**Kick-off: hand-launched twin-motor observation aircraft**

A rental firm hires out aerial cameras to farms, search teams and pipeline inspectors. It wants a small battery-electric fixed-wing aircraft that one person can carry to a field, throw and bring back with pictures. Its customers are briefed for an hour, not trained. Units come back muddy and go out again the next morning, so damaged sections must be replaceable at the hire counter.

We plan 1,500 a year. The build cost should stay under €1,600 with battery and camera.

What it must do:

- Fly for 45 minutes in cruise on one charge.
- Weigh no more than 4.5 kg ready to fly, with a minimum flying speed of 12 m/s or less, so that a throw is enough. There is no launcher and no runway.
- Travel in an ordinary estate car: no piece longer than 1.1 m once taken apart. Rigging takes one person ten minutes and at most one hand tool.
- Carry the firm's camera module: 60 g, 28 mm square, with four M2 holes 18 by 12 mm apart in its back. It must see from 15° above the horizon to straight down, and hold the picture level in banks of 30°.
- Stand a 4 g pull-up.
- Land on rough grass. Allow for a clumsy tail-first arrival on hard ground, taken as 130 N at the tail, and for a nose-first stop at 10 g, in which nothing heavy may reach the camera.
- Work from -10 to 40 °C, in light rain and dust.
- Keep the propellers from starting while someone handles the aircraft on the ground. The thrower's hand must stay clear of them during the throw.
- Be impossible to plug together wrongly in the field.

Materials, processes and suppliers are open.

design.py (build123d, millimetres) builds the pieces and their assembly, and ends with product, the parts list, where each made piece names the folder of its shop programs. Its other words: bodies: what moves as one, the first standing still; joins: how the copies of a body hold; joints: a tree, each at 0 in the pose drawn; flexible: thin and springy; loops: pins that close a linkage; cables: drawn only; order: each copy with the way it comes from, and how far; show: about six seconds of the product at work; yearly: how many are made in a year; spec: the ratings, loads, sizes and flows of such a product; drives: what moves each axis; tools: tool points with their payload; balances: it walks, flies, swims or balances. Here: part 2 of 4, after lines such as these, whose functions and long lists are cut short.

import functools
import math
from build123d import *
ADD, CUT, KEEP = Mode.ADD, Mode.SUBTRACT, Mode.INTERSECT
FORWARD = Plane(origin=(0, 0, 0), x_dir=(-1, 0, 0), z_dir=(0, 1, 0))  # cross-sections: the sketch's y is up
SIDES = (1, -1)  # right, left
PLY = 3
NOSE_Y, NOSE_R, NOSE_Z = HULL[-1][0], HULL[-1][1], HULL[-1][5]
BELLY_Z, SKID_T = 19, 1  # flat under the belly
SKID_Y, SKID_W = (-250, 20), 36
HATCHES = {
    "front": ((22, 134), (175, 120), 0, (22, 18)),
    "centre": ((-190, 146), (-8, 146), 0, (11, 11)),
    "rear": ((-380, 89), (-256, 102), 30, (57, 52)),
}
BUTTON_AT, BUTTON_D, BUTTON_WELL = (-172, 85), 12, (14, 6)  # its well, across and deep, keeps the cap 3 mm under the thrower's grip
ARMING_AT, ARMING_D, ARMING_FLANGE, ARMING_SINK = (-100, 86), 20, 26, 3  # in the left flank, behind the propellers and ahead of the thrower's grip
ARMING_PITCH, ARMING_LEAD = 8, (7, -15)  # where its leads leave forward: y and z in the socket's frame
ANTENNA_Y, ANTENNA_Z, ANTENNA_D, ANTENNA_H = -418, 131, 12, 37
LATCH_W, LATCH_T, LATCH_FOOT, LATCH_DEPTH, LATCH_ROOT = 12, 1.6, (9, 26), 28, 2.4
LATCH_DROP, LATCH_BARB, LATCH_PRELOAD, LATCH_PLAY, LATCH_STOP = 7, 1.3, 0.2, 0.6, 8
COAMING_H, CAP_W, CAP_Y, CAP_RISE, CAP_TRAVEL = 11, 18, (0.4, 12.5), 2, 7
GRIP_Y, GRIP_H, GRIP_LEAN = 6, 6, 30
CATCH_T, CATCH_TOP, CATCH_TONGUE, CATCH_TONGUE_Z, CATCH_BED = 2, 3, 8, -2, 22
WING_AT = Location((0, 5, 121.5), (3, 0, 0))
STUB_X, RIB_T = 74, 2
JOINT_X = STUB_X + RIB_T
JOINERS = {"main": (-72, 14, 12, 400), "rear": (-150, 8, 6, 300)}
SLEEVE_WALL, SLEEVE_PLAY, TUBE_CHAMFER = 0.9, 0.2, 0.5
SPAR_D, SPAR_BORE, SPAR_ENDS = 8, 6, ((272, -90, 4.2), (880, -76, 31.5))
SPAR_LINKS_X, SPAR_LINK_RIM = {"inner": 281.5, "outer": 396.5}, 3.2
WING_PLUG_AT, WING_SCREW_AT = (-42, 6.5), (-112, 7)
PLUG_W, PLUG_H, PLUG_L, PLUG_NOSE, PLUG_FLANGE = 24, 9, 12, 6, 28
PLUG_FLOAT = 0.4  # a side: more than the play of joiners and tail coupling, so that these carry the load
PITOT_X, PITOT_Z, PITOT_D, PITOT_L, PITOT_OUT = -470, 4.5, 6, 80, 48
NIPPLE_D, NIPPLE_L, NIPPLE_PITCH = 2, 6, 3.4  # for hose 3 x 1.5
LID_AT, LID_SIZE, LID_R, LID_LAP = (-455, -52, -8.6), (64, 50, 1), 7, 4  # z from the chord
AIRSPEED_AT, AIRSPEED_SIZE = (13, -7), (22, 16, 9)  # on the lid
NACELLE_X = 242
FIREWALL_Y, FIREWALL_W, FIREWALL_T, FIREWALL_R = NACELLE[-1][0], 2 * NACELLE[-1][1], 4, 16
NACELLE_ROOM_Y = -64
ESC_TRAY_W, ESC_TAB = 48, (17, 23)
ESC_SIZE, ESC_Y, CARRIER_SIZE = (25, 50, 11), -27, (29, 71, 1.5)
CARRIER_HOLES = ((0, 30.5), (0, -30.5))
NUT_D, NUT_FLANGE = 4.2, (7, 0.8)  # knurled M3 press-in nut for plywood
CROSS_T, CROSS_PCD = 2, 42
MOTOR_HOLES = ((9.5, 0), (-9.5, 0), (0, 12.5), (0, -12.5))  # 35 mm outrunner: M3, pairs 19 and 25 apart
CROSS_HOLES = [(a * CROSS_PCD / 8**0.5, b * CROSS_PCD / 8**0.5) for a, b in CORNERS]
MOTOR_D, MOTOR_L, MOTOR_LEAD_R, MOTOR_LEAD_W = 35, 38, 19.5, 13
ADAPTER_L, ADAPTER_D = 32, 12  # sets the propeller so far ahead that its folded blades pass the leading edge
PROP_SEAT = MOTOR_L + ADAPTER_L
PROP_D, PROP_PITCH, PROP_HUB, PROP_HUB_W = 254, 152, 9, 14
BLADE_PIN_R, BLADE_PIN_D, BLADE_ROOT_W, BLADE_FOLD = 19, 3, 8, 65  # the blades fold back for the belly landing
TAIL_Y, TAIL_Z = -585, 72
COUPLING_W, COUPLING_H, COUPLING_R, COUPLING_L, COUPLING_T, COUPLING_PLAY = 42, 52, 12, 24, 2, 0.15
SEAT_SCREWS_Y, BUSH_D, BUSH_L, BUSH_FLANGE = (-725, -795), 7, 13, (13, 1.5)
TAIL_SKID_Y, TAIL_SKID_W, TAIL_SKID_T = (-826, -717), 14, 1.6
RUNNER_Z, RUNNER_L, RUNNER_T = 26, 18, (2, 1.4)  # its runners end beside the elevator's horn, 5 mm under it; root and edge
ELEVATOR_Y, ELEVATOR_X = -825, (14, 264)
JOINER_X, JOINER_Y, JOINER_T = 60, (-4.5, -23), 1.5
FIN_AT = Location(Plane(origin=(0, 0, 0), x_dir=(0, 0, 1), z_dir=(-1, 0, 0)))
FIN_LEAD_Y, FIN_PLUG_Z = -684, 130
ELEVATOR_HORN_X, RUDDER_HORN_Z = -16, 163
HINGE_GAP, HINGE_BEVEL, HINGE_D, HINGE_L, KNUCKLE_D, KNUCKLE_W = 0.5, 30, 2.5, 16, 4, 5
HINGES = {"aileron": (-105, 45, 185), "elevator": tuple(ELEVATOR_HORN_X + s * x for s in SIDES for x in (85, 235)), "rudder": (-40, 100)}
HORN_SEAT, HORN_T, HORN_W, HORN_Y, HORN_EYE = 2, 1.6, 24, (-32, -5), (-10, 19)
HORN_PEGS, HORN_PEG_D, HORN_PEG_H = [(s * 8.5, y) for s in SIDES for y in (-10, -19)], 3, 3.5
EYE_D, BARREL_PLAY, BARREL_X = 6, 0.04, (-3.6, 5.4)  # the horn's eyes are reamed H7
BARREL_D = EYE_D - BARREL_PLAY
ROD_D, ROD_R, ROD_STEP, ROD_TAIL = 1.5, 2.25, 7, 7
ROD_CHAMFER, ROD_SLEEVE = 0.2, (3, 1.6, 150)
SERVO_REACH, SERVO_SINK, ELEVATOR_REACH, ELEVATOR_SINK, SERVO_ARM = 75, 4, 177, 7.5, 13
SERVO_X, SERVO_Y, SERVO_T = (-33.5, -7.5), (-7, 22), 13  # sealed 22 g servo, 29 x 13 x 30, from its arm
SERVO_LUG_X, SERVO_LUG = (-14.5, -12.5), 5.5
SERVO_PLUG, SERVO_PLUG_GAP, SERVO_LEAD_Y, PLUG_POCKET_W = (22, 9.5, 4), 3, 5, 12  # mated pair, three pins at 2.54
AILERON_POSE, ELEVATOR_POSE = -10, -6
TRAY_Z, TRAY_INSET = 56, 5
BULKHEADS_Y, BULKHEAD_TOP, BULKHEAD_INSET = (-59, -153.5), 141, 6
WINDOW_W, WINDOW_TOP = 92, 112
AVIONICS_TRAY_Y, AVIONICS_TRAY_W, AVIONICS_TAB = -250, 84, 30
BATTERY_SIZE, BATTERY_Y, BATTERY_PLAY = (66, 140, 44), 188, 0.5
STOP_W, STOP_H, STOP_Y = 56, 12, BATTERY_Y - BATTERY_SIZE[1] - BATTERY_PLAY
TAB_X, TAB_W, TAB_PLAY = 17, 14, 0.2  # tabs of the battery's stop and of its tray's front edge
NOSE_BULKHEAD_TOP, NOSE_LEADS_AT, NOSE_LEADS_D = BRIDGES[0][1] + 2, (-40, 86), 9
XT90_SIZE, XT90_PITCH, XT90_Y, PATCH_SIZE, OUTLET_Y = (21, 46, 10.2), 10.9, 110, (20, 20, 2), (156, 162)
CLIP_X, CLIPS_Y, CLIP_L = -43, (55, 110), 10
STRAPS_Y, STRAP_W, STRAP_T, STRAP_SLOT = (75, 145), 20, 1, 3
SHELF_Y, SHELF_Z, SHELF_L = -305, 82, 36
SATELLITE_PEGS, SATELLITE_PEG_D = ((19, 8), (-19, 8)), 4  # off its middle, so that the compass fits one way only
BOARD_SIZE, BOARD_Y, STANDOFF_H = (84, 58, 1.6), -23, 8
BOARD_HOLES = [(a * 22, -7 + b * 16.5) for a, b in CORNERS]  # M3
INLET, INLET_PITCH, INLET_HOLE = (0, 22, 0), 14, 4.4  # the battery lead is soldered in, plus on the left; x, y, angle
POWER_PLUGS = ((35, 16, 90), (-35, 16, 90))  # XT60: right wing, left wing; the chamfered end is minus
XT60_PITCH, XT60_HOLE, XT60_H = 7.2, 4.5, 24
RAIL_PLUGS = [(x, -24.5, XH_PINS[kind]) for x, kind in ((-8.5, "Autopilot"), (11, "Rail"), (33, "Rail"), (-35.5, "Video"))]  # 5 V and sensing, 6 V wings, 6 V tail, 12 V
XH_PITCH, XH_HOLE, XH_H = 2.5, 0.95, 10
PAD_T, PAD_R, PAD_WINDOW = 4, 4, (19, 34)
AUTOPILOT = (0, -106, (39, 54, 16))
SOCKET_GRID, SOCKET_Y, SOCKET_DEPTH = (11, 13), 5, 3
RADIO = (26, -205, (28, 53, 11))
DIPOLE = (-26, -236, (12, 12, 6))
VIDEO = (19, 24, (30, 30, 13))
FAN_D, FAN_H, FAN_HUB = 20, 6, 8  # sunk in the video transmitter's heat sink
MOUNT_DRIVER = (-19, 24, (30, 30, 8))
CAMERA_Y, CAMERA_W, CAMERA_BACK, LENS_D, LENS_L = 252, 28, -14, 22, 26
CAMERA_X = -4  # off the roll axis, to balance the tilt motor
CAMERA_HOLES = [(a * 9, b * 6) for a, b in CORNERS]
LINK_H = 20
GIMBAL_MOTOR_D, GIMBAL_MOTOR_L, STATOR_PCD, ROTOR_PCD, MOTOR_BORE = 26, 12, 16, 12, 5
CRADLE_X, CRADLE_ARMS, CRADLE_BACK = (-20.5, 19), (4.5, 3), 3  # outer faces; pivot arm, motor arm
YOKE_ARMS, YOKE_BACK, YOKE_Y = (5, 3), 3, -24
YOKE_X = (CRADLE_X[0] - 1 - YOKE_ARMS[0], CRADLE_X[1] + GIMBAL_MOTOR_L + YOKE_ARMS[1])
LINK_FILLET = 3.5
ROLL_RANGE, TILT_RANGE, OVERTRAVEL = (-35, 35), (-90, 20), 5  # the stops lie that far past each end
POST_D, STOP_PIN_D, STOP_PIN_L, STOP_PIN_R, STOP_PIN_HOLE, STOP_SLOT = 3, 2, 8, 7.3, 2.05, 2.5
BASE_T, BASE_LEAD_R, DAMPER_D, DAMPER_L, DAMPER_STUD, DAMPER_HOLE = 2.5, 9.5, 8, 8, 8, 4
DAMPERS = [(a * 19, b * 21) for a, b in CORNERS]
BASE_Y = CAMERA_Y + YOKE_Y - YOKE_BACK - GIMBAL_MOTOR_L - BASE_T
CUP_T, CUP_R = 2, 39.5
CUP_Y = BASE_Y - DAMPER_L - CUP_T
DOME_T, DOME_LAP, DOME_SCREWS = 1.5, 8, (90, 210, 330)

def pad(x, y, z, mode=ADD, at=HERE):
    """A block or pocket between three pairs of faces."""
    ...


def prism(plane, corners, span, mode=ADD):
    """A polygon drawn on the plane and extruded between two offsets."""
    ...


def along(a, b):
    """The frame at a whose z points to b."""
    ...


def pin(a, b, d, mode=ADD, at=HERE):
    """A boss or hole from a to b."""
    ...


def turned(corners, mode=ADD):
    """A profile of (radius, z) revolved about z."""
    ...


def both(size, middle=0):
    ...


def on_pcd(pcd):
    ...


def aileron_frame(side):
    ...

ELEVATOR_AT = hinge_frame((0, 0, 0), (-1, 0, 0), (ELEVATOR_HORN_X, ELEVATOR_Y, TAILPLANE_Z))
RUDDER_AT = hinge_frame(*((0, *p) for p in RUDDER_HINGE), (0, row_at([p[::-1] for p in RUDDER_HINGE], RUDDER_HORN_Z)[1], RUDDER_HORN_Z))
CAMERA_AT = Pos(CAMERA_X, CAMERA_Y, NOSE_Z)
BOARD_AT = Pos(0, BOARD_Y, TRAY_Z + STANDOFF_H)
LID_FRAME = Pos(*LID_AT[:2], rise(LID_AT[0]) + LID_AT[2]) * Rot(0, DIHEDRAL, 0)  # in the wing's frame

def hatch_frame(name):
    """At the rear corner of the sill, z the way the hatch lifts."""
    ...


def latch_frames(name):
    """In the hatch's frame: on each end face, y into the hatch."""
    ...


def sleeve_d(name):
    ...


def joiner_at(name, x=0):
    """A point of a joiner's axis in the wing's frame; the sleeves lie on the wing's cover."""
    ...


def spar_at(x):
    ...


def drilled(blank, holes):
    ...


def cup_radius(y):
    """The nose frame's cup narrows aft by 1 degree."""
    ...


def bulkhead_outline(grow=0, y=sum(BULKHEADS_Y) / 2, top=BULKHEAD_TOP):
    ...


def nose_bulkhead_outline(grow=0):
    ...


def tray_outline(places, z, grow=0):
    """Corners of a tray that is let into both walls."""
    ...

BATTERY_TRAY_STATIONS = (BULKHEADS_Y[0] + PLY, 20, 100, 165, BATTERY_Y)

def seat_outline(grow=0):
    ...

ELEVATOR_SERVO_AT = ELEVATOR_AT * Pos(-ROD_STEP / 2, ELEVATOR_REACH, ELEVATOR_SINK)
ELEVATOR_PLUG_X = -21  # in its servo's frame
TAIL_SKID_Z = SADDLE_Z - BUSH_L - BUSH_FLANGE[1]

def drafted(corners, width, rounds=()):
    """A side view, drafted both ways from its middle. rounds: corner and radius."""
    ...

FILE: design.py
def make_latch_hook():
    """A straight leaf on a stiff webbed bracket, so that its barb moves level under the catch. Its cap roofs the slot in the hatch;
    the overhanging tab, pushed 6 mm, frees the barb and is the grip by which the hatch is lifted."""
    face, tip, low, ledge = CATCH_T - LATCH_PRELOAD, CATCH_T - LATCH_BARB, -LATCH_DEPTH, -LATCH_DROP - LATCH_PLAY
    (near, far), back, under = LATCH_FOOT, face + LATCH_T, COAMING_H + 1
    root, corner = [(back + LATCH_ROOT, low + LATCH_ROOT), (back, low + LATCH_ROOT)], (face, low)
    bracket = [(near, low), (far, -LATCH_T), (far, 0), (near, 0), root[0]]
    barb = [(face, ledge), (tip, ledge), (tip, ledge - 0.6), (face, ledge - 4)]
    stop = [(near + LATCH_T, 0), (near + LATCH_T, LATCH_STOP), (near, LATCH_STOP)]
    top, lean = under + LATCH_T, GRIP_H * math.tan(math.radians(GRIP_LEAN))
    tab = [(GRIP_Y + LATCH_T, top + CAP_RISE / 3), (GRIP_Y + LATCH_T - lean, top + GRIP_H), (GRIP_Y - lean, top + GRIP_H), (GRIP_Y, top)]
    cap = [(CAP_Y[0], under), (GRIP_Y - 1, under), (CAP_Y[1], under + CAP_RISE), (CAP_Y[1], top + CAP_RISE), *tab, (CAP_Y[0], top)]
    with BuildPart() as hook:
        add(drafted([*barb, corner, *bracket[:3], *stop, bracket[3], *root, (back, under + 0.5), (face, under + 0.5)], LATCH_W, [(corner, 3), *((p, 1) for p in root)]))
        add(drafted(cap, CAP_W))
        for s in SIDES:
            with BuildSketch(Plane.YZ.offset(s * LATCH_W / 2)):
                Polygon(*bracket, align=None)
                offset(amount=-LATCH_T, kind=Kind.INTERSECTION)
            extrude(amount=-s * (LATCH_W / 2 - 0.5), taper=1, mode=CUT)
    return hook.part


def make_latch_catch():
    low, high = both(CATCH_T, CATCH_TONGUE_Z)
    with BuildPart() as catch:
        add(drafted([(0, CATCH_TOP), (0, high), (-CATCH_TONGUE, high), (-CATCH_TONGUE, low), (0, low), (0, -LATCH_DROP), (CATCH_T, -LATCH_DROP), (CATCH_T, CATCH_TOP - 2), (CATCH_T - 1, CATCH_TOP)], LATCH_W))
    return catch.part


HORN_HOLES = [((-5, HORN_EYE[0], -HORN_EYE[1]), (5, HORN_EYE[0], -HORN_EYE[1]), EYE_D)]


def horn_blank():
    """Two cheeks on a wide foot, whose four pegs key it into the surface; the pushrod between them keeps the barrel in."""
    foot, (y, z), r = -HORN_SEAT - HORN_T, (HORN_EYE[0], -HORN_EYE[1]), EYE_D / 2 + HORN_T
    with BuildPart() as horn:
        with BuildSketch(Plane.YZ):
            with BuildLine():
                Polyline((y + r, z), (HORN_Y[1], foot), (HORN_Y[0] + 6, foot), (y - r * math.cos(0.4), z - r * math.sin(0.4)))
                ThreePointArc((y - r * math.cos(0.4), z - r * math.sin(0.4)), (y, z - r), (y + r, z))
            make_face()
        extrude(amount=5, both=True)
        with BuildPart(mode=KEEP):
            for s in SIDES:
                prism(Plane.XZ, [(s * 1.2, foot), (s * 3.4, foot), (s * 3.1, z - r - 1), (s * 1.5, z - r - 1)], (-5, 30))
        pad(both(HORN_W), HORN_Y, (foot, -HORN_SEAT))
        with Locations([(*peg, -HORN_SEAT) for peg in HORN_PEGS]):
            Cone(HORN_PEG_D / 2, HORN_PEG_D / 2 - 0.3, HORN_PEG_H, align=(Align.CENTER, Align.CENTER, Align.MIN))
    return horn.part


def make_horn():
    return drilled(horn_blank(), HORN_HOLES)


def make_tail_skid():
    """Two runners on a sole, held against the bushes by the tailplane's screws; it lands before the elevator's linkage."""
    (aft, fore), under, outer = TAIL_SKID_Y, TAIL_SKID_Z - TAIL_SKID_T, TAIL_SKID_W / 2
    taper = (RUNNER_T[0] - RUNNER_T[1]) / 2
    with BuildPart() as skid:
        with BuildSketch(Plane.YZ) as side:
            Polygon((aft, under), (aft + 1, RUNNER_Z), (aft + RUNNER_L, RUNNER_Z), (fore - 1, under), align=None)
            fillet(side.vertices().group_by(Axis.Y)[0], 4)
        extrude(amount=outer, both=True)
        with BuildPart(mode=KEEP):
            for s in SIDES:
                prism(Plane.XZ, [(s * outer, under), (s * (outer - RUNNER_T[0]), under), (s * (outer - RUNNER_T[0] + taper), RUNNER_Z), (s * (outer - taper), RUNNER_Z)], (-fore, -aft))
        pad(both(TAIL_SKID_W), TAIL_SKID_Y, (under, TAIL_SKID_Z))
        for y in SEAT_SCREWS_Y:
            pin((0, y, under), (0, y, TAIL_SKID_Z), 3.4, CUT)
    return skid.part


NOSE_AT = FORWARD.offset(NOSE_Y).location * Pos(0, NOSE_Z)
DOME_BASE, DOME_CENTRE = CUP_T, CAMERA_Y - NOSE_Y
DOME_SCREW_Z, DOME_SLOPE = DOME_BASE + DOME_LAP / 2, math.tan(math.radians(1))


def dome_radius(z):
    return NOSE_R - (z - DOME_BASE) * DOME_SLOPE


def dome_holes(inner, d):
    return [(*((r * math.cos(math.radians(a)), r * math.sin(math.radians(a)), DOME_SCREW_Z) for r in (NOSE_R + 1, inner)), d) for a in DOME_SCREWS]


NOSE_FRAME_HOLES, DOME_HOLES = dome_holes(CUP_R - 1.5, 1.8), dome_holes(NOSE_R - 3, 2.4)


def nose_frame_blank():
    """A cup in the nose: its floor carries the camera mount, its rim the dome."""
    floor, top = CUP_Y - NOSE_Y, DOME_BASE + DOME_LAP
    seat = lambda z: dome_radius(z) - DOME_T - 0.3
    with BuildPart() as frame:
        turned([(0, floor), (cup_radius(CUP_Y), floor), (CUP_R, 0), (NOSE_R, 0), (NOSE_R, DOME_BASE), (seat(DOME_BASE), DOME_BASE), (seat(top), top - 0.5), (seat(top) - 0.5, top), (seat(top) - 1.5, top),
                (seat(top) - 1.7, DOME_BASE), (CUP_R - 1.6, DOME_BASE), (cup_radius(CUP_Y) - 1.6, floor + CUP_T), (0, floor + CUP_T)])
        fillet(frame.edges().filter_by(GeomType.CIRCLE).group_by(Axis.Z)[1], 0.8)
        with BuildSketch(Plane.XY.offset(DOME_BASE)):  # pads for the dome's screws
            with PolarLocations(seat(top) - 2.6, len(DOME_SCREWS), DOME_SCREWS[0]):
                Rectangle(3.6, 6)
        extrude(amount=DOME_LAP, taper=1)
        with BuildSketch(Plane.XY):  # key that clocks it between the halves
            with Locations((0, -CUP_R)):
                Rectangle(2, 4)
        extrude(amount=-12, taper=1)
        with BuildSketch(Plane.XY.offset(floor)):
            with Locations(*DAMPERS):
                Circle(1.7)
            Circle(8)
        extrude(amount=CUP_T, mode=CUT)
    return frame.part


def make_nose_frame():
    return drilled(nose_frame_blank(), NOSE_FRAME_HOLES)


def dome_blank():
    r = dome_radius(DOME_CENTRE)
    with BuildPart() as dome:
        with BuildSketch(Plane.XZ):
            with BuildLine():
                for wall in (0, DOME_T):
                    Line((NOSE_R - wall, DOME_BASE), (r - wall, DOME_CENTRE))
                    CenterArc((0, DOME_CENTRE), r - wall, 0, 90)
                Line((NOSE_R, DOME_BASE), (NOSE_R - DOME_T, DOME_BASE))
                Line((0, DOME_CENTRE + r), (0, DOME_CENTRE + r - DOME_T))
            make_face()
        revolve(axis=Axis.Z)
    return dome.part


def make_dome():
    return drilled(dome_blank(), DOME_HOLES)


def make_mount_base():
    with BuildPart() as base:
        with BuildSketch():
            RectangleRounded(2 * DAMPERS[0][0] + 9, 2 * DAMPERS[0][1] + 9, 4.5)
            with Locations(*DAMPERS):
                Circle(1.7, mode=CUT)
            with Locations(*on_pcd(STATOR_PCD)):
                Circle(1.1, mode=CUT)
            Circle(MOTOR_BORE / 2 + 1, mode=CUT)
            with Locations((0, -BASE_LEAD_R)):  # the roll motor's lead
                Circle(2, mode=CUT)
            with GridLocations(0, 2 * DAMPERS[0][1], 1, 2):
                SlotOverall(20, 4, mode=CUT)
        extrude(amount=BASE_T)
        r = GIMBAL_MOTOR_D / 2 + 0.1  # rim that centres the roll motor
        turned([(r, BASE_T), (r + 1.6, BASE_T), (r + 1.5, BASE_T + 1.5), (r + 0.4, BASE_T + 1.5), (r, BASE_T + 1)])
        reach = (LINK_H + POST_D) / 2 / math.cos(math.radians(ROLL_RANGE[1] + OVERTRAVEL))
        with Locations([(0, s * reach, BASE_T) for s in SIDES]):  # roll stops, which meet the yoke's back
            Cone(POST_D / 2 + 0.2, POST_D / 2, GIMBAL_MOTOR_L + YOKE_BACK - 0.5, align=(Align.CENTER, Align.CENTER, Align.MIN))
    return base.part


# Cut from sheet. Each lies on z = 0 unless it says where.


def make_bulkhead():
    with BuildPart() as bulkhead:
        with BuildSketch():
            add(bulkhead_outline())
            with Locations((0, TRAY_Z - PLY)):
                Rectangle(WINDOW_W, WINDOW_TOP - TRAY_Z + PLY, align=(Align.CENTER, Align.MIN), mode=CUT)
            with Locations((0, 38)):
                SlotOverall(56, 14, mode=CUT)
            with Locations((-22, 127), (22, 127)):
                SlotOverall(32, 12, mode=CUT)
        extrude(amount=PLY)
    return bulkhead.part


def tabs(y, grow=0):
    """A pair of tabs, or their slots."""
    with BuildSketch() as pair:
        with Locations([(s * TAB_X, y) for s in SIDES]):
            Rectangle(TAB_W + grow, PLY + grow)
    return pair.sketch


def make_nose_bulkhead():
    """The battery's whole front bears on it, and it stands between the cells and the camera mount's screws and leads."""
    with BuildPart() as bulkhead:
        with BuildSketch():
            add(nose_bulkhead_outline())
            add(tabs(TRAY_Z - PLY / 2, TAB_PLAY), mode=CUT)
            with Locations((-NOSE_LEADS_AT[0], NOSE_LEADS_AT[1])):
                Circle(NOSE_LEADS_D / 2, mode=CUT)
        extrude(amount=PLY)
    return bulkhead.part


def make_battery_tray():
    with BuildPart() as tray:
        with BuildSketch():
            Polygon(*tray_outline(BATTERY_TRAY_STATIONS, TRAY_Z - PLY), align=None)
            with Locations([(s * (WINDOW_W + AVIONICS_TAB) / 4, BULKHEADS_Y[0] + PLY / 2) for s in SIDES]):
                Rectangle((WINDOW_W - AVIONICS_TAB) / 2 - 0.4, PLY)
            with Locations([(s * (BATTERY_SIZE[0] + STRAP_SLOT) / 2, y) for s in SIDES for y in STRAPS_Y]):
                SlotOverall(STRAP_W + 4, STRAP_SLOT, rotation=90, mode=CUT)
            with Locations([(x, y + BOARD_Y) for x, y in BOARD_HOLES]):
                Circle(1.7, mode=CUT)
            add(tabs(BATTERY_Y + PLY / 2))
            add(tabs(STOP_Y - PLY / 2 - TAB_PLAY / 2, TAB_PLAY), mode=CUT)
            with Locations((0, BATTERY_Y - BATTERY_SIZE[1] / 2)), GridLocations(0, 42, 1, 3):
                RectangleRounded(42, 32, 8, mode=CUT)
            with Locations(VIDEO[:2], MOUNT_DRIVER[:2]):
                Circle(10, mode=CUT)
            with Locations((0, -24)):
                RectangleRounded(28, 44, 8, mode=CUT)
            with Locations((-39, -24), (39, -24)):
                RectangleRounded(18, 44, 8, mode=CUT)
        extrude(amount=PLY)
    return tray.part


def make_avionics_tray():
    with BuildPart() as tray:
        with BuildSketch():
            with Locations((0, BULKHEADS_Y[0])):
                Rectangle(AVIONICS_TRAY_W, BULKHEADS_Y[0] - AVIONICS_TRAY_Y, align=(Align.CENTER, Align.MAX))
                Rectangle(AVIONICS_TAB, PLY, align=(Align.CENTER, Align.MIN))
            with Locations(AUTOPILOT[:2]):  # a mandrel in this window and the pad's squares the pad as it is stuck down
                RectangleRounded(*PAD_WINDOW, PAD_R, mode=CUT)
            with Locations((-14, -192)):
                RectangleRounded(40, 62, 8, mode=CUT)
            with Locations((RADIO[0] - 2, RADIO[1]), (29, AUTOPILOT[1])):
                SlotOverall(42, 14, rotation=90, mode=CUT)
        extrude(amount=PLY)
    return tray.part


def make_battery_stop():
    """Stands in the tray behind the battery and fixes the balance; the battery is lifted over it."""
    with BuildPart() as stop:
        with BuildSketch() as outline:
            Rectangle(STOP_W, STOP_H, align=(Align.CENTER, Align.MIN))
            fillet(outline.vertices().group_by(Axis.Y)[-1], 4)
            add(tabs(-PLY / 2))
        extrude(amount=PLY)
    return stop.part


def spar_link(name):
    """Takes the outer spar's load to the main joiner's sleeve. It stands across the wing: its x is the wing's y, its y is up."""
    sleeve, spar, hole = joiner_at("main")[1:], spar_at(SPAR_LINKS_X[name])[1:], SPAR_D + 0.4
    with BuildPart() as plate:
        with BuildSketch():
            SlotCenterPoint((Vector(sleeve) + Vector(spar)) / 2, spar, hole + 2 * SPAR_LINK_RIM)
            with Locations(sleeve):
                Circle(sleeve_d("main") / 2 + SPAR_LINK_RIM)
                Circle(sleeve_d("main") / 2 + 0.1, mode=CUT)
            with Locations(spar):
                Circle(hole / 2, mode=CUT)
        extrude(amount=PLY)
    return plate.part


def make_inner_spar_link():
    return spar_link("inner")


def make_outer_spar_link():
    return spar_link("outer")


def make_satellite_shelf():
    with BuildPart() as shelf:
        with BuildSketch():
            Polygon(*tray_outline(both(SHELF_L, SHELF_Y), SHELF_Z - PLY), align=None)
            with Locations((0, SHELF_Y)), GridLocations(38, 0, 3, 1):
                Circle(10, mode=CUT)
            with Locations([(x, y + SHELF_Y) for x, y in SATELLITE_PEGS]):
                Circle((SATELLITE_PEG_D + TAB_PLAY) / 2, mode=CUT)
        extrude(amount=PLY)
    return shelf.part


def make_tail_seat():
    with BuildPart() as seat:
        with BuildSketch():
            Polygon(*seat_outline(), align=None)
            with Locations([(0, y) for y in SEAT_SCREWS_Y]):
                Circle(NUT_D / 2, mode=CUT)
        extrude(amount=PLY)
    return seat.part


def make_firewall():
    """The crossed slots clear the motor's screws, and pass its leads and the cooling air."""
    with BuildPart() as firewall:
        with BuildSketch():
            RectangleRounded(FIREWALL_W, FIREWALL_W, FIREWALL_R)
            SlotOverall(2 * MOTOR_HOLES[0][0] + 7, 7, mode=CUT)
            RectangleRounded(MOTOR_LEAD_W, 2 * MOTOR_LEAD_R + 5, 2.5, mode=CUT)
            with Locations(*CROSS_HOLES):
                Circle(NUT_D / 2, mode=CUT)
            with Locations([(s * sum(ESC_TAB) / 2, -PLY / 2) for s in SIDES]):
                Rectangle(ESC_TAB[1] - ESC_TAB[0] + 0.4, PLY + 0.4, mode=CUT)
        extrude(amount=FIREWALL_T)
    return firewall.part


def make_nacelle_tray():
    with BuildPart() as tray:
        with BuildSketch():
            with Locations((0, FIREWALL_Y)):
                Rectangle(ESC_TRAY_W, FIREWALL_Y - NACELLE_ROOM_Y - 1, align=(Align.CENTER, Align.MAX))
                RectangleRounded(2 * ESC_TAB[0] - 4, 20, 4, mode=CUT)
            with Locations([(s * sum(ESC_TAB) / 2, FIREWALL_Y) for s in SIDES]):
                Rectangle(ESC_TAB[1] - ESC_TAB[0], FIREWALL_T, align=(Align.CENTER, Align.MIN))
            with Locations((0, ESC_Y)):
                RectangleRounded(ESC_SIZE[0] + 2, ESC_SIZE[1] + 2, 3, mode=CUT)
                with Locations(*CARRIER_HOLES):
                    Circle(NUT_D / 2, mode=CUT)
        extrude(amount=PLY)
    return tray.part


def make_controller_carrier():
    """Screwed under the nacelle's tray, it holds and cools the speed controller."""
    with BuildPart() as carrier:
        with BuildSketch():
            RectangleRounded(*CARRIER_SIZE[:2], 5)
            with Locations(*CARRIER_HOLES):
                Circle(1.7, mode=CUT)
        extrude(amount=CARRIER_SIZE[2])
    return carrier.part


def make_motor_cross():
    with BuildPart() as cross:
        with BuildSketch():
            Circle(MOTOR_HOLES[2][1] + 4.5)
            for angle in (45, 135):
                SlotCenterToCenter(CROSS_PCD, 9, rotation=angle)
            Circle(5, mode=CUT)
            with Locations(*MOTOR_HOLES, *CROSS_HOLES):
                Circle(1.7, mode=CUT)
        extrude(amount=CROSS_T)
    return cross.part


def make_elevator_joiner():
    with BuildPart() as joiner:
        with BuildSketch():
            with Locations((0, JOINER_Y[0])):
                Rectangle(2 * JOINER_X, JOINER_Y[0] - JOINER_Y[1], align=(Align.CENTER, Align.MAX))
            with Locations((0, JOINER_Y[1])):
                RectangleRounded(2 * ELEVATOR_X[0] - 1, 36, 5)
            with Locations([(s * x, sum(JOINER_Y) / 2) for s in SIDES for x in (38, 52)]):  # keys for the glue
                Circle(5, mode=CUT)
            with Locations([(x - ELEVATOR_HORN_X, y) for x, y in HORN_PEGS]):
                Circle(HORN_PEG_D / 2 + 0.1, mode=CUT)
        extrude(amount=JOINER_T)
    return joiner.part


def make_belly_skid():
    with BuildPart() as skid:
        with BuildSketch():
            with Locations((0, sum(SKID_Y) / 2)):
                SlotOverall(SKID_Y[1] - SKID_Y[0], SKID_W, rotation=90)
        extrude(amount=SKID_T)
    return skid.part


def make_sensor_lid():
    with BuildPart() as lid:
        with BuildSketch():
            RectangleRounded(*LID_SIZE[:2], LID_R)
        extrude(amount=LID_SIZE[2])
    return lid.part


def make_damping_pad():
    with BuildPart() as cushion:
        with BuildSketch():
            RectangleRounded(*AUTOPILOT[2][:2], PAD_R)
            RectangleRounded(*PAD_WINDOW, PAD_R, mode=CUT)
        extrude(amount=PAD_T)
    return cushion.part


def plug_pins(x, y, angle, count, pitch):
    return [(x + (k - (count - 1) / 2) * pitch * math.cos(math.radians(angle)), y + (k - (count - 1) / 2) * pitch * math.sin(math.radians(angle))) for k in range(count)]


def make_power_board():
    with BuildPart() as board:
        with BuildSketch():
            Rectangle(*BOARD_SIZE[:2])
            with Locations(*BOARD_HOLES):
                Circle(1.6, mode=CUT)
            with Locations([p for plug in POWER_PLUGS for p in plug_pins(*plug, 2, XT60_PITCH)]):
                Circle(XT60_HOLE / 2, mode=CUT)
            with Locations(plug_pins(*INLET, 2, INLET_PITCH)):
                Circle(INLET_HOLE / 2, mode=CUT)
            with Locations([p for x, y, pins in RAIL_PLUGS for p in plug_pins(x, y, 0, pins, XH_PITCH)]):
                Circle(XH_HOLE / 2, mode=CUT)
        extrude(amount=BOARD_SIZE[2])
    return board.part


# Sawn, bent, turned and milled


def tube(d, bore, length):
    with BuildPart() as piece:
        with BuildSketch():
            Circle(d / 2)
            if bore:
                Circle(bore / 2, mode=CUT)
        extrude(amount=length)
    return piece.part


def sleeve_length(name, place):
    return 2 * JOINT_X if place == "body" else JOINERS[name][3] - JOINT_X


def sleeve(name, place):
    bore = JOINERS[name][1] + SLEEVE_PLAY
    with BuildPart() as piece:
        add(tube(sleeve_d(name), bore, sleeve_length(name, place)))
        mouths = piece.edges().filter_by(GeomType.CIRCLE).group_by(SortBy.RADIUS)[0].sort_by(Axis.Z)
        chamfer(mouths if place == "body" else mouths[0], TUBE_CHAMFER)
    return piece.part


def make_main_body_sleeve():
    return sleeve("main", "body")


def make_rear_body_sleeve():
    return sleeve("rear", "body")


def make_main_wing_sleeve():
    return sleeve("main", "wing")


def make_rear_wing_sleeve():
    return sleeve("rear", "wing")


def rod_length(reach):
    """From the Z-bend to the plain end, which stands out past the barrel."""
    return reach - HORN_EYE[0] + ROD_TAIL


def pushrod(reach):
    with BuildPart() as rod:
        with BuildLine():
            FilletPolyline((0, -rod_length(reach)), (0, 0), (-ROD_STEP, 0), (-ROD_STEP, ROD_TAIL), radius=ROD_R)
        with BuildSketch(Plane.XZ.offset(rod_length(reach))):
            Circle(ROD_D / 2)
        sweep()
        chamfer(rod.faces().filter_by(GeomType.PLANE).edges(), ROD_CHAMFER)
    return rod.part


def make_short_pushrod():
    return pushrod(SERVO_REACH)


def make_long_pushrod():
    return pushrod(ELEVATOR_REACH)


BARREL_HOLE, BARREL_CHAMFER, BARREL_THREAD = ROD_D + 0.1, 0.3, 3


def make_barrel():
    """An M3 grub screw in its end clamps the pushrod in the cross hole."""
    with BuildPart() as barrel:
        with Locations((0, 0, BARREL_X[0])):
            Cylinder(BARREL_D / 2, BARREL_X[1] - BARREL_X[0], align=(Align.CENTER, Align.CENTER, Align.MIN))
        chamfer(barrel.edges().filter_by(GeomType.CIRCLE), BARREL_CHAMFER)
        pin((0, 0, BARREL_X[0]), (0, 0, BARREL_X[1]), BARREL_THREAD, CUT)
        pin((0, -BARREL_D, 0), (0, BARREL_D, 0), BARREL_HOLE, CUT)
    return barrel.part


BUSH_BORE, BUSH_CHAMFER = 3.2, 0.4


def make_tail_bush():
    """Takes the screw's pull through the foam to the seat."""
    with BuildPart() as bush:
        turned([(BUSH_BORE / 2, -BUSH_FLANGE[1]), (BUSH_FLANGE[0] / 2, -BUSH_FLANGE[1]), (BUSH_FLANGE[0] / 2, 0), (BUSH_D / 2, 0), (BUSH_D / 2, BUSH_L - BUSH_CHAMFER), (BUSH_D / 2 - BUSH_CHAMFER, BUSH_L), (BUSH_BORE / 2, BUSH_L)])
    return bush.part


def link_plan(outer, arms, inside, back):
    """A U, open forward: its outer faces, the thickness of each arm, and the inside and thickness of its back."""
    left, right, tip = outer[0] + arms[0], outer[1] - arms[1], LINK_H / 2
    with BuildSketch() as plan:
        Polygon((outer[0], tip), (outer[0], inside - back), (outer[1], inside - back), (outer[1], tip), (right, tip), (right, inside), (left, inside), (left, tip), align=None)
        fillet(plan.vertices().group_by(Axis.Y)[1], LINK_FILLET)
        fillet(plan.vertices().group_by(Axis.Y)[0], LINK_FILLET + back)
    return plan.sketch


def link(plan):
    """The U, with its arms rounded about the tilt axis."""
    extrude(plan, LINK_H / 2, both=True)
    with BuildSketch(Plane.YZ) as side:
        Circle(LINK_H / 2)
        Rectangle(40, LINK_H, align=(Align.MAX, Align.CENTER))
    extrude(side.sketch, 50, both=True, mode=KEEP)


YOKE_PLAN, CRADLE_PLAN = (YOKE_X, YOKE_ARMS, YOKE_Y, YOKE_BACK), (CRADLE_X, CRADLE_ARMS, CAMERA_BACK, CRADLE_BACK)
M2_CLEAR, PILOT_D, PILOT_HOLE, KEY_HOLE, PIVOT_D, PIVOT_HOLE = 2.2, 7, 7.1, 4.2, 4, 4.03
BEARING_D, BEARING_W, BEARING_SEAT, BEARING_SHOULDER = 9, 4, 9.03, 8  # 684 ball bearing; seat and pin hole leave room for retaining compound


STOP_ARC = [180 + end + s * (OVERTRAVEL - math.degrees((STOP_SLOT - STOP_PIN_D) / 2 / STOP_PIN_R)) for end, s in zip(TILT_RANGE, (-1, 1))]


def make_yoke():
    """The cradle's stop pin runs in the curved slot of the pivot arm."""
    with BuildPart() as yoke:
        link(link_plan(*YOKE_PLAN))
        for places, d in ((on_pcd(ROTOR_PCD), M2_CLEAR), ([(0, 0)], PILOT_HOLE)):
            for x, z in places:
                pin((x - CAMERA_X, YOKE_Y - YOKE_BACK, z), (x - CAMERA_X, YOKE_Y, z), d, CUT)
        for places, d in ((on_pcd(STATOR_PCD), M2_CLEAR), ([(0, 0)], PILOT_HOLE)):
            for y, z in places:
                pin((YOKE_X[1] - YOKE_ARMS[1], y, z), (YOKE_X[1], y, z), d, CUT)
        pin((YOKE_X[0], 0, 0), (YOKE_X[0] + YOKE_ARMS[0], 0, 0), BEARING_SHOULDER, CUT)
        pin((YOKE_X[0], 0, 0), (YOKE_X[0] + BEARING_W, 0, 0), BEARING_SEAT, CUT)
        with BuildSketch(Plane.YZ.offset(YOKE_X[0])):
            with BuildLine(mode=Mode.PRIVATE):
                arc = CenterArc((0, 0), STOP_PIN_R, STOP_ARC[0], STOP_ARC[1] - STOP_ARC[0])
            SlotArc(arc, STOP_SLOT)
        extrude(amount=YOKE_ARMS[0], mode=CUT)
    return yoke.part


def make_cradle():
    """The driver reaches the tilt motor's screws through the pivot arm."""
    with BuildPart() as cradle:
        link(link_plan(*CRADLE_PLAN))
        for x, z in CAMERA_HOLES:
            pin((x, CAMERA_BACK - CRADLE_BACK, z), (x, CAMERA_BACK, z), M2_CLEAR, CUT)
        for places, motor_side, pivot_side in ((on_pcd(ROTOR_PCD), M2_CLEAR, KEY_HOLE), ([(0, 0)], PILOT_HOLE, PIVOT_HOLE)):
            for y, z in places:
                pin((0, y, z), (CRADLE_X[1], y, z), motor_side, CUT)
                pin((0, y, z), (CRADLE_X[0], y, z), pivot_side, CUT)
        pin((0, -STOP_PIN_R, 0), (CRADLE_X[0], -STOP_PIN_R, 0), STOP_PIN_HOLE, CUT)
    return cradle.part


# Bought parts

HEADS = {("button", 3): (5.7, 1.65, 2), ("pan", 2): (4, 1.6, 1.3), ("pan", 2.2): (4.2, 1.8, 1.3)}  # across, high, socket


def make_screw(head, d, length):
    across, high, socket = HEADS[head, d]
    with BuildPart() as screw:
        with BuildSketch(Plane.XZ):
            with BuildLine():
                rim = high * (0.15 if head == "button" else 0.45)
                Polyline((0.65 * socket, high), (0, high), (0, -length), (0.38 * d, -length), (d / 2, 0.12 * d - length), (d / 2, 0), (across / 2, 0), (across / 2, rim))
                RadiusArc((across / 2, rim), (0.65 * socket, high), -across / 2)
            make_face()
        revolve(axis=Axis.Z)
        with BuildSketch(Plane.XY.offset(high)):
            if head == "button":
                RegularPolygon(socket / 2, 6, major_radius=False)
            else:
                Rectangle(1.6 * socket, 0.5)
                Rectangle(0.5, 1.6 * socket)
        extrude(amount=-0.6 * high, mode=CUT)
    return screw.part

def make_grub_screw():
    with BuildPart() as screw:
        turned([(0, -4), (1.15, -4), (1.5, -3.65), (1.5, 0), (0, 0)])
        with BuildSketch():
            RegularPolygon(0.75, 6, major_radius=False)
        extrude(amount=-1.5, mode=CUT)
    return screw.part


def make_insert(d, length):
    with BuildPart() as insert:
        turned([(d / 2, 0), (d / 2 + 0.5, 0), (d / 2 + 0.5, -length), (d / 2, -length)])
    return insert.part


def make_flanged(bore, d, flange, length):
    """A press-in nut or a cable bush, from under its flange; a nut's knurl is left smooth"""
    with BuildPart() as piece:
        turned([(bore / 2, flange[1]), (flange[0] / 2, flange[1]), (flange[0] / 2, 0), (d / 2, 0), (d / 2, -length), (bore / 2, -length)])
    return piece.part


def make_hexagon(flats, bore, height):
    with BuildPart() as piece:
        with BuildSketch():
            RegularPolygon(flats / 2, 6, major_radius=False)
            Circle(bore / 2, mode=CUT)
        extrude(amount=height)
    return piece.part


def make_locknut(d):
    flats, steel, high = {3: (5.5, 2.4, 4), 6: (10, 5.2, 7)}[d]
    with BuildPart() as nut:
        add(make_hexagon(flats, d, steel))
        turned([(d / 2, steel), (0.47 * flats, steel), (0.47 * flats, high - 0.7), (0.4 * flats, high), (d / 2, high)])
    return nut.part


def make_dowel(d, length):
    with BuildPart() as dowel:
        add(tube(d, 0, length))
        chamfer(dowel.edges().filter_by(GeomType.CIRCLE), d / 10)
    return dowel.part


def make_joiner(name):
    _, d, bore, half = JOINERS[name]
    with BuildPart() as joiner:
        add(tube(d, bore, 2 * half))
        chamfer(joiner.edges().filter_by(GeomType.CIRCLE).group_by(SortBy.RADIUS)[-1], TUBE_CHAMFER)
    return joiner.part


def make_thumb_screw():
    with BuildPart() as screw:
        turned([(0, -20), (2, -20), (2.5, -19.5), (2.5, 0), (5, 0), (5, 8), (8, 8), (8, 14), (0, 14)])
        with PolarLocations(8.4, 12), Locations((0, 0, 11)):
            Cylinder(1.2, 6, mode=CUT)
    return screw.part


def make_damper():
    """Tapped at its rear end, so that no stud points at the battery."""
    with BuildPart() as damper:
        r = DAMPER_D / 2
        turned([(0, 0), (r, 0), (r, 1.5), (r - 0.7, DAMPER_L / 2), (r, DAMPER_L - 1.5), (r, DAMPER_L), (0, DAMPER_L)])
        pin((0, 0, DAMPER_L), (0, 0, DAMPER_L + DAMPER_STUD), 3)
        pin((0, 0, 0), (0, 0, DAMPER_HOLE), 3, CUT)
    return damper.part


def make_motor_stator():
    """Base, bearing tube and twelve wound teeth; the leads leave backward through the lug."""
    with BuildPart() as stator:
        turned([(2.55, 0), (16, 0), (MOTOR_D / 2, 3), (MOTOR_D / 2, 6), (7, 6), (7, 28), (2.55, 28)])
        with BuildSketch(Plane.XY.offset(9)):
            with PolarLocations(10, 12):
                RectangleRounded(8, 3.2, 1)
        extrude(amount=18)
        pad(both(MOTOR_LEAD_W), (-MOTOR_LEAD_R - 2.5, -14), (0, 5))
        for x, y in MOTOR_HOLES:
            pin((x, y, 0), (x, y, 6), 3, CUT)
    return stator.part


def make_motor_rotor():
    """Bell, shaft, circlip and the long propeller adapter with its flange and M6 stud; the flange's knurl is left smooth"""
    r = MOTOR_D / 2
    with BuildPart() as rotor:
        turned([(0, -3), (2.5, -3), (2.5, -0.8), (4, -0.8), (4, -0.1), (2.5, -0.1), (2.5, 28.1), (5, 28.1), (5, 31), (r - 3, 30), (r - 3, 6.5), (r, 6.5), (r, 31), (r - 3, 34), (8, 34), (8, MOTOR_L),
                (ADAPTER_D / 2, MOTOR_L + 2), (ADAPTER_D / 2, PROP_SEAT - 4), (8, PROP_SEAT - 2), (8, PROP_SEAT), (3, PROP_SEAT), (3, PROP_SEAT + 19), (2.5, PROP_SEAT + 19.5), (0, PROP_SEAT + 19.5)])
        with PolarLocations(11.3, 6), Locations((0, 0, 32)):
            Cylinder(2.6, 8, mode=CUT)
    return rotor.part


# Blade stations: radius, chord, thickness over chord, angle (None: that of the pitch)
BLADE = [(25, 7, 0.6, 20), (31, 11, 0.4, 32), (42, 21, 0.18, None), (58, 26, 0.12, None), (84, 23, 0.1, None), (108, 16, 0.09, None), (121, 10, 0.1, None), (PROP_D / 2, 4, 0.15, None)]


def blade_section(r, chord, thick, angle):
    at = Pos(0, r, PROP_HUB / 2) * Rot(0, angle or math.degrees(math.atan(PROP_PITCH / (2 * math.pi * r))), 0)
    turns = [(k + 0.5) * math.pi / 6 for k in range(12)]
    points = [(at * Pos(chord / 2 * math.cos(t), 0, thick * chord / 2 * math.sin(t) * (1 - 0.4 * math.cos(t)))).position for t in turns]
    return Wire([Edge.make_spline(points, parameters=list(range(12))), Edge.make_line(points[-1], points[0])])


def make_propeller_hub():
    """A fork with a pin at each end."""
    with BuildPart() as hub:
        with BuildSketch(Plane.YZ):
            with Locations((0, PROP_HUB / 2)):
                SlotCenterToCenter(2 * BLADE_PIN_R, PROP_HUB)
        extrude(amount=PROP_HUB_W / 2, both=True)
        for s in SIDES:
            pad(both(BLADE_ROOT_W + 0.2), (s * (BLADE_PIN_R - PROP_HUB / 2 - 0.03), s * 30), (0, PROP_HUB), CUT)
            pin(*((x, s * BLADE_PIN_R, PROP_HUB / 2) for x in both(PROP_HUB_W)), BLADE_PIN_D)
        pin((0, 0, 0), (0, 0, PROP_HUB), 6.05, CUT)
    return hub.part


@functools.cache
def make_blade():
    """Right-handed, 10 x 6 inches. Two flats on its root meet the hub, spread and folded."""
    r, at = PROP_HUB / 2, Pos(0, BLADE_PIN_R, PROP_HUB / 2)
    heel = [tuple((Rot(0, 0, BLADE_FOLD) * Pos(-r, z)).position)[:2] for z in (0, -3)]
    with BuildPart() as blade:
        with BuildSketch(Plane(at * Plane.YZ.location)):
            Circle(r)
            Polygon((-r, 0), (0, 0), *heel, (r + 3, -2.5), (r + 3, 2.5), (0, r), (-r, r), align=None)
        extrude(amount=BLADE_ROOT_W / 2, both=True)
        add(Solid.make_loft([blade_section(*station) for station in BLADE]))
        pin((-PROP_HUB_W, 0, 0), (PROP_HUB_W, 0, 0), BLADE_PIN_D + 0.06, CUT, at)
    return blade.part


def make_servo_case():
    with BuildPart() as case:
        pad(SERVO_X, SERVO_Y, both(SERVO_T))
        fillet(case.edges().filter_by(Axis.X), 1)
        pad(SERVO_LUG_X, (SERVO_Y[0] - SERVO_LUG, SERVO_Y[1] + SERVO_LUG), both(SERVO_T))
        pin((SERVO_X[1], 0, 0), (-4, 0, 0), 12)
        pin((SERVO_X[1], 7.5, 0), (-4.5, 7.5, 0), 6)
        for y in (SERVO_Y[0] - 3, SERVO_Y[1] + 3):
            pin((SERVO_LUG_X[0], y, 0), (SERVO_LUG_X[1], y, 0), 2, CUT)
        pin((-12, 0, 0), (-4, 0, 0), 5.05, CUT)
    return case.part


def make_servo_arm():
    """The splined output shaft with its arm and screw. The holes are countersunk to a land of 1 mm, which a Z-bend passes."""
    with BuildPart() as arm:
        prism(Plane.YZ, [(-3.4, 0), (3.4, 0), (2.6, -SERVO_ARM), (-2.6, -SERVO_ARM)], both(2))
        pin((-1, 0, -SERVO_ARM), (1, 0, -SERVO_ARM), 5.2)
        pin((-3.9, 0, 0), (1, 0, 0), 7)
        pin((-11.9, 0, 0), (2, 0, 0), 5)
        for z in (SERVO_ARM, SERVO_ARM - 4):
            pin((-1, 0, -z), (1, 0, -z), ROD_D + 0.1, CUT)
        chamfer(arm.edges().filter_by(GeomType.CIRCLE).group_by(SortBy.RADIUS)[0], 0.5)
    return arm.part


def make_servo_plug():
    """From the end that faces its servo."""
    with BuildPart() as plug:
        pad((-14, 0), both(8), both(2.6))
    return plug.part


def make_servo_socket():
    length, w, t = SERVO_PLUG
    with BuildPart() as socket:
        pad((-length, -6), both(w), both(t))
        pad((-14, -6), both(8.1), both(2.7), CUT)
    return socket.part


def hinge_half(way, cheeks):
    for span in cheeks:
        pin((span[0], 0, 0), (span[1], 0, 0), KNUCKLE_D)
        pad(span, (0, way * 3), both(HINGE_D))
    pad((cheeks[0][0], cheeks[-1][1]), (way * 2.5, way * 3), both(HINGE_D))
    pin((0, way * 3, 0), (0, way * (HINGE_L - 3), 0), HINGE_D)
    with Locations(along((0, way * (HINGE_L - 3), 0), (0, way * HINGE_L, 0))):  # its point finds the hole
        Cone(HINGE_D / 2, 0.3, 3, align=(Align.CENTER, Align.CENTER, Align.MIN))


def make_hinge_fork():
    with BuildPart() as fork:
        hinge_half(1, [(-KNUCKLE_W / 2, -1.3), (1.3, KNUCKLE_W / 2)])
        pin((-KNUCKLE_W / 2, 0, 0), (KNUCKLE_W / 2, 0, 0), 1.2)
    return fork.part


def make_hinge_tongue():
    with BuildPart() as tongue:
        hinge_half(-1, [both(HINGE_D)])
        pin((-2, 0, 0), (2, 0, 0), 1.25, CUT)
    return tongue.part


def plug_body(way):
    """From the mating face inward, with a flange that bears on the back of its wall."""
    pad(both(PLUG_W), both(PLUG_H), (0, way * PLUG_L))
    pad(both(PLUG_FLANGE), both(PLUG_H), (way * RIB_T, way * (RIB_T + 1.5)))


def plug_key(grow, mode):
    prism(Plane.XY, [(-10 - grow, 3 + grow), (-8.5 - grow, -3 - grow), (8.5 + grow, -3 - grow), (10 + grow, 3 + grow)], (0, PLUG_NOSE + grow), mode)


def make_joint_plug():
    with BuildPart() as plug:
        plug_body(-1)
        plug_key(0, ADD)
        chamfer(plug.edges().group_by(Axis.Z)[-1], 1)
    return plug.part


def make_joint_socket():
    with BuildPart() as socket:
        plug_body(1)
        plug_key(PLUG_FLOAT, CUT)
    return socket.part


def keyed_outline(w, h):
    """The section of an XT plug from half its width and height; the chamfered end is minus."""
    return [(-w, -h), (w - 2.5, -h), (w, 2.5 - h), (w, h - 2.5), (w - 2.5, h), (-w, h)]


def xt60_outline(grow):
    return keyed_outline(7.8 + grow, 4 + grow)


def xt90_body(grow, span, mode=ADD):
    prism(Plane.XZ, keyed_outline(XT90_SIZE[0] / 2 + grow, XT90_SIZE[2] / 2 + grow), span, mode)


def make_xt90_socket():
    """On the board's lead, behind the mating face."""
    with BuildPart() as socket:
        xt90_body(0, (0, XT90_SIZE[1] / 2))
        xt90_body(-0.9, (0, 10), CUT)
    return socket.part


def make_xt90_plug():
    with BuildPart() as plug:
        xt90_body(0, (-XT90_SIZE[1] / 2, 0))
        xt90_body(-0.95, (0, 9.8))
    return plug.part


def make_xt60_socket():
    with BuildPart() as socket:
        prism(Plane.XY, xt60_outline(0), (0, 16))
        prism(Plane.XY, xt60_outline(-0.9), (8, 16), CUT)
        for x in both(XT60_PITCH):
            pin((x, 0, 0), (x, 0, -3.5), XT60_HOLE - 0.2)
    return socket.part


def make_xt60_plug():
    with BuildPart() as plug:
        prism(Plane.XY, xt60_outline(-0.95), (8.2, 16))
        prism(Plane.XY, xt60_outline(0), (16, XT60_H))
    return plug.part


def xh_width(pins):
    return (pins - 1) * XH_PITCH + 4.9


def make_xh_header(pins):
    with BuildPart() as header:
        pad(both(xh_width(pins)), (-3.4, 2.35), (0, 7))
        pad(both(xh_width(pins) - 1.6), (-2.6, 1.55), (2, 7), CUT)
        for x, _ in plug_pins(0, 0, 0, pins, XH_PITCH):
            pin((x, 0, 0), (x, 0, -3), 0.8)
    return header.part


def make_xh_plug(pins):
    with BuildPart() as plug:
        pad(both(xh_width(pins) - 1.7), (-2.55, 1.5), (2, 7))
        pad(both(xh_width(pins)), (-3.4, 2.35), (7, XH_H))
    return plug.part


def make_case(size, radius=3):
    """A unit in its case or shrink sleeve, standing on z = 0."""
    with BuildPart() as case:
        with BuildSketch():
            RectangleRounded(*size[:2], radius)
        extrude(amount=size[2])
        chamfer(case.edges().group_by(Axis.Z)[-1], 1)
    return case.part


XT90_Z = BATTERY_SIZE[2] + PATCH_SIZE[2] + XT90_SIZE[2] / 2  # over the tray


def make_battery():
    """Its leads leave rearward from an outlet on top."""
    with BuildPart() as battery:
        add(make_case(BATTERY_SIZE))
        pad(both(XT90_SIZE[0]), [y - BATTERY_Y + BATTERY_SIZE[1] / 2 for y in OUTLET_Y], (BATTERY_SIZE[2], XT90_Z + 4))
    return battery.part


def make_finned(size):
    with BuildPart() as unit:
        add(make_case(size, 2))
        with Locations((0, 0, size[2])), GridLocations(3.5, 0, 5, 1):
            Box(1.8, size[1] - 8, 5, mode=CUT)
    return unit.part


def make_autopilot():
    """With nine sockets in its top, two separate servo rails at its rear, and a boss underneath that the pad's window locates."""
    w, l, h = AUTOPILOT[2]
    with BuildPart() as unit:
        add(make_case(AUTOPILOT[2]))
        with Locations((0, SOCKET_Y, h)), GridLocations(*SOCKET_GRID, 3, 3):
            Box(4.5, 10, 2 * SOCKET_DEPTH, mode=CUT)
        for s in SIDES:
            pad((s, s * (w / 2 - 3)), (2 - l / 2, 10 - l / 2), (h - 1, h + SOCKET_DEPTH))
        with BuildSketch():
            RectangleRounded(PAD_WINDOW[0] - 0.2, PAD_WINDOW[1] - 0.2, PAD_R)
        extrude(amount=-1.5, taper=15)
    return unit.part


def make_dipole():
    """Upright on its self-adhesive foot."""
    with BuildPart() as dipole:
        add(make_case(DIPOLE[2], 2))
        pin((0, 0, DIPOLE[2][2]), (0, 0, DIPOLE[2][2] + 58), 4)
    return dipole.part


def make_video_transmitter():
    """With its whip antenna, which stands inside the foam, and a fan that blows through its fins, since the bay's air is nearly still."""
    with BuildPart() as unit:
        add(make_case(VIDEO[2], 2))
        with Locations((0, 0, VIDEO[2][2])):
            Cylinder(FAN_D / 2, 2 * FAN_H, mode=CUT)
            with GridLocations(3.5, 0, 5, 1):
                Box(1.8, VIDEO[2][1], 2 * FAN_H, mode=CUT)
        with Locations((0, 0, VIDEO[2][2] - FAN_H)):
            Cylinder(FAN_HUB / 2, FAN_H - 0.5, align=(Align.CENTER, Align.CENTER, Align.MIN))
        with Locations((0, 0, VIDEO[2][2] - FAN_H / 2)), PolarLocations(FAN_HUB / 2 - 1, 7):
            Box((FAN_D - FAN_HUB) / 2, 0.6, FAN_H - 2, align=(Align.MIN, Align.CENTER, Align.CENTER))
        with Locations((11, -10, VIDEO[2][2] - 1)):
            Cylinder(3, 12, align=(Align.CENTER, Align.CENTER, Align.MIN))
            Cylinder(2, 50, align=(Align.CENTER, Align.CENTER, Align.MIN))
    return unit.part


def make_satellite_unit():
    with BuildPart() as unit:
        Cylinder(25, 14, align=(Align.CENTER, Align.CENTER, Align.MIN))
        fillet(unit.edges().sort_by(Axis.Z)[-1], 6)
        with Locations(*SATELLITE_PEGS):
            Cone(SATELLITE_PEG_D / 2 - 0.4, SATELLITE_PEG_D / 2, PLY, align=(Align.CENTER, Align.CENTER, Align.MAX))
    return unit.part


def make_antenna():
    """Its lead is fixed in it; the lead's plug, 4 mm across, goes ahead of it through the hole and is pushed onto the radio."""
    with BuildPart() as antenna:
        r = ANTENNA_D / 2
        turned([(0, -14), (3.175, -14), (3.175, 0), (r, 0), (r - 0.5, ANTENNA_H), (0, ANTENNA_H)])
        fillet(antenna.edges().sort_by(Axis.Z)[-1], 3)
    return antenna.part


def make_safety_button():
    with BuildPart() as button:
        r = BUTTON_D / 2
        turned([(0, -14), (r - 1, -14), (r - 1, 0), (r, 0), (r, 2), (r - 1.5, 2), (r - 1.5, 1.5), (r - 2, 1.5), (r - 2, 3), (0, 3)])
    return button.part


def make_arming_socket():
    """Its leads leave forward from a flat, so that they lie along the flank."""
    r = ARMING_D / 2
    with BuildPart() as socket:
        turned([(0, -19), (r, -19), (r, 0), (ARMING_FLANGE / 2, 0), (ARMING_FLANGE / 2, 2), (r - 2, 2), (r - 2, -10), (0, -10)])
        pad(both(2 * r + 2), (ARMING_LEAD[0], r + 1), (-20, -11), CUT)
    return socket.part


def make_arming_plug():
    """A link without leads, pulled by its tab. Its round nose fits neither half of the XT90."""
    r = ARMING_D / 2
    with BuildPart() as plug:
        turned([(0, -9.8), (r - 2.05, -9.8), (r - 2.05, 2), (r + 2, 2), (r + 2, 5), (0, 5)])
        pad(both(18), both(5), (5, 17))
    return plug.part


def make_pitot():
    """With a nipple each for total and static pressure."""
    with BuildPart() as pitot:
        turned([(0.6, 0), (1, 0), (2, 4), (2, PITOT_OUT - 12), (PITOT_D / 2, PITOT_OUT - 8), (PITOT_D / 2, PITOT_L), (0, PITOT_L), (0, PITOT_OUT), (0.6, PITOT_OUT)])
        for x in both(NIPPLE_PITCH):
            pin((x, 0, PITOT_L), (x, 0, PITOT_L + NIPPLE_L), NIPPLE_D)
    return pitot.part


def make_strap():
    w, h = BATTERY_SIZE[0], BATTERY_SIZE[2] + PLY
    with BuildPart() as strap:
        with BuildSketch(Plane.XZ):
            RectangleRounded(w + 2 * STRAP_T, h + 2 * STRAP_T, STRAP_T + 0.5)
            Rectangle(w, h, mode=CUT)
        extrude(amount=STRAP_W / 2, both=True)
    return strap.part


def make_cable_clip():
    with BuildPart() as clip:
        pad(both(12), both(CLIP_L), (0, 1))
        pad(both(9), both(CLIP_L / 2), (1, 5))
        pad(both(7), both(CLIP_L), (1, 4), CUT)
    return clip.part


def make_gimbal_stator():
    with BuildPart() as stator:
        turned([(PILOT_D / 2 + 0.03, 0), (GIMBAL_MOTOR_D / 2, 0), (GIMBAL_MOTOR_D / 2, 3.5), (10, 3.5), (10, 8.9), (PILOT_D / 2 + 0.03, 8.9)])
        for x, y in on_pcd(STATOR_PCD):
            pin((x, y, 0), (x, y, 3.5), 2, CUT)
    return stator.part


def make_gimbal_rotor():
    r, top = GIMBAL_MOTOR_D / 2, GIMBAL_MOTOR_L
    with BuildPart() as rotor:
        turned([(MOTOR_BORE / 2, 0.5), (PILOT_D / 2, 0.5), (PILOT_D / 2, 9), (r - 2.5, 9), (r - 2.5, 4), (r, 4), (r, top - 1), (r - 1, top), (PILOT_D / 2, top), (PILOT_D / 2, top + 3), (PILOT_D / 2 - 0.3, top + 3), (MOTOR_BORE / 2, top + 1.5)])
        for x, y in on_pcd(ROTOR_PCD):
            pin((x, y, 9), (x, y, top), 2, CUT)
    return rotor.part


def make_camera():
    """Its lens looks along y."""
    with BuildPart() as camera:
        pad(both(CAMERA_W), (CAMERA_BACK, 8), both(CAMERA_W))
        chamfer(camera.edges(), 1.2)
        pin((0, 8, 0), (0, LENS_L - 6, 0), LENS_D - 3)
        pin((0, LENS_L - 6, 0), (0, LENS_L, 0), LENS_D)
        pin((0, LENS_L - 2, 0), (0, LENS_L, 0), LENS_D - 4, CUT)
        for x, z in CAMERA_HOLES:
            pin((x, CAMERA_BACK, z), (x, CAMERA_BACK + 4, z), 2, CUT)
    return camera.part


# Where things stand


def linkage(name, at, side, pose, travel, reach=SERVO_REACH, sink=SERVO_SINK):
    """Places the servo, its arm, the pushrod and the horn of one control surface, which stands at the angle pose."""
    shaft, eye = complex(reach, side * sink), complex(HORN_EYE[0], side * HORN_EYE[1])
    length = abs(shaft + side * SERVO_ARM * 1j - eye)

    def solve(angle):
        end = eye * complex(math.cos(math.radians(angle)), math.sin(math.radians(angle)))
        gap = end - shaft
        cos = (abs(gap) ** 2 + SERVO_ARM**2 - length**2) / (2 * abs(gap) * SERVO_ARM)
        return end, shaft + SERVO_ARM * gap / abs(gap) * complex(cos, -side * math.sqrt(1 - cos * cos))

    end, tip = solve(pose)
    degrees = lambda z: math.degrees(math.atan2(z.imag, z.real))
    servo, surface, slope = at * Pos(-ROD_STEP / 2, reach, side * sink), at * Rot(pose, 0, 0), Rot(degrees(tip - end), 0, 0)
    return dict(name=name, at=at, surface=surface, range=[limit - pose for limit in travel], servo=servo, arm=servo * Rot(degrees((tip - shaft) * 1j), 0, 0),
                rod=at * Pos(0, tip.real, tip.imag) * slope, barrel=at * Pos(0, end.real, end.imag) * slope * Rot(0, 90, 0), horn=surface * Rot(0, 90 + 90 * side, 0), hinges=HINGES[name.split()[-1]])


LINKS = [
    linkage("right aileron", WING_AT * aileron_frame(1), -1, AILERON_POSE, (-20, 15)),
    linkage("left aileron", WING_AT * aileron_frame(-1), 1, AILERON_POSE, (-15, 20)),
    linkage("rudder", RUDDER_AT, -1, 0, (-25, 25)),
    linkage("elevator", ELEVATOR_AT, 1, ELEVATOR_POSE, (-20, 20), ELEVATOR_REACH, ELEVATOR_SINK),
]
TO_FRONT, UPSIDE_DOWN = Rot(-90, 0, 0), Rot(180, 0, 0)  # z forward; z down
FIREWALLS = [WING_AT * Pos(s * NACELLE_X, FIREWALL_Y, 0) * TO_FRONT for s in SIDES]
MOTORS = [at * Pos(0, 0, FIREWALL_T + CROSS_T) for at in FIREWALLS]
ESCS = [WING_AT * Pos(s * NACELLE_X, ESC_Y, 0) for s in SIDES]
BLADES = [[at * Pos(0, 0, PROP_SEAT) * Rot(0, 0, angle) for angle in (0, 180)] for at in MOTORS]
SERVO_PLUGS = [*(link["servo"] * Pos(SERVO_X[0] - SERVO_PLUG_GAP, SERVO_LEAD_Y, s * (SERVO_T - SERVO_PLUG[2]) / 2) for s, link in zip(SIDES, LINKS)),
               Pos(0, FIN_LEAD_Y, FIN_PLUG_Z) * FIN_AT,
               ELEVATOR_SERVO_AT * Pos(ELEVATOR_PLUG_X, SERVO_Y[1] + SERVO_PLUG_GAP, (SERVO_PLUG[2] - SERVO_T) / 2) * Rot(0, 0, -90)]
SENSOR_AT = LID_FRAME * Pos(*AIRSPEED_AT, LID_SIZE[2])  # in the wing's frame
XT90_AT = Pos(0, XT90_Y, TRAY_Z + XT90_Z)
LATCHES = [hatch_frame(name) * frame for name in HATCHES for frame in latch_frames(name)]
WING_JOINTS = [WING_AT * Location(Plane(origin=(s * JOINT_X, *WING_PLUG_AT), x_dir=(0, -s, 0), z_dir=(-s, 0, 0))) for s in SIDES]
TAIL_JOINT = FORWARD.offset(TAIL_Y + COUPLING_L).location * Pos(0, TAIL_Z)
BOARD_TOP = BOARD_AT * Pos(0, 0, BOARD_SIZE[2])
XT60S = [BOARD_TOP * Pos(x, y) * Rot(0, 0, angle) for x, y, angle in POWER_PLUGS]
XHS = [BOARD_TOP * Pos(x, y) for x, y, _ in RAIL_PLUGS]
BASE_AT = FORWARD.offset(BASE_Y).location * Pos(0, NOSE_Z)
ROLL_MOTOR = BASE_AT * Pos(0, 0, BASE_T)
TILT_MOTOR = CAMERA_AT * Pos(YOKE_X[1] - YOKE_ARMS[1], 0, 0) * Rot(0, -90, 0)
PIVOT_AT = CAMERA_AT * Pos(YOKE_X[0], 0, 0) * Rot(0, 90, 0)
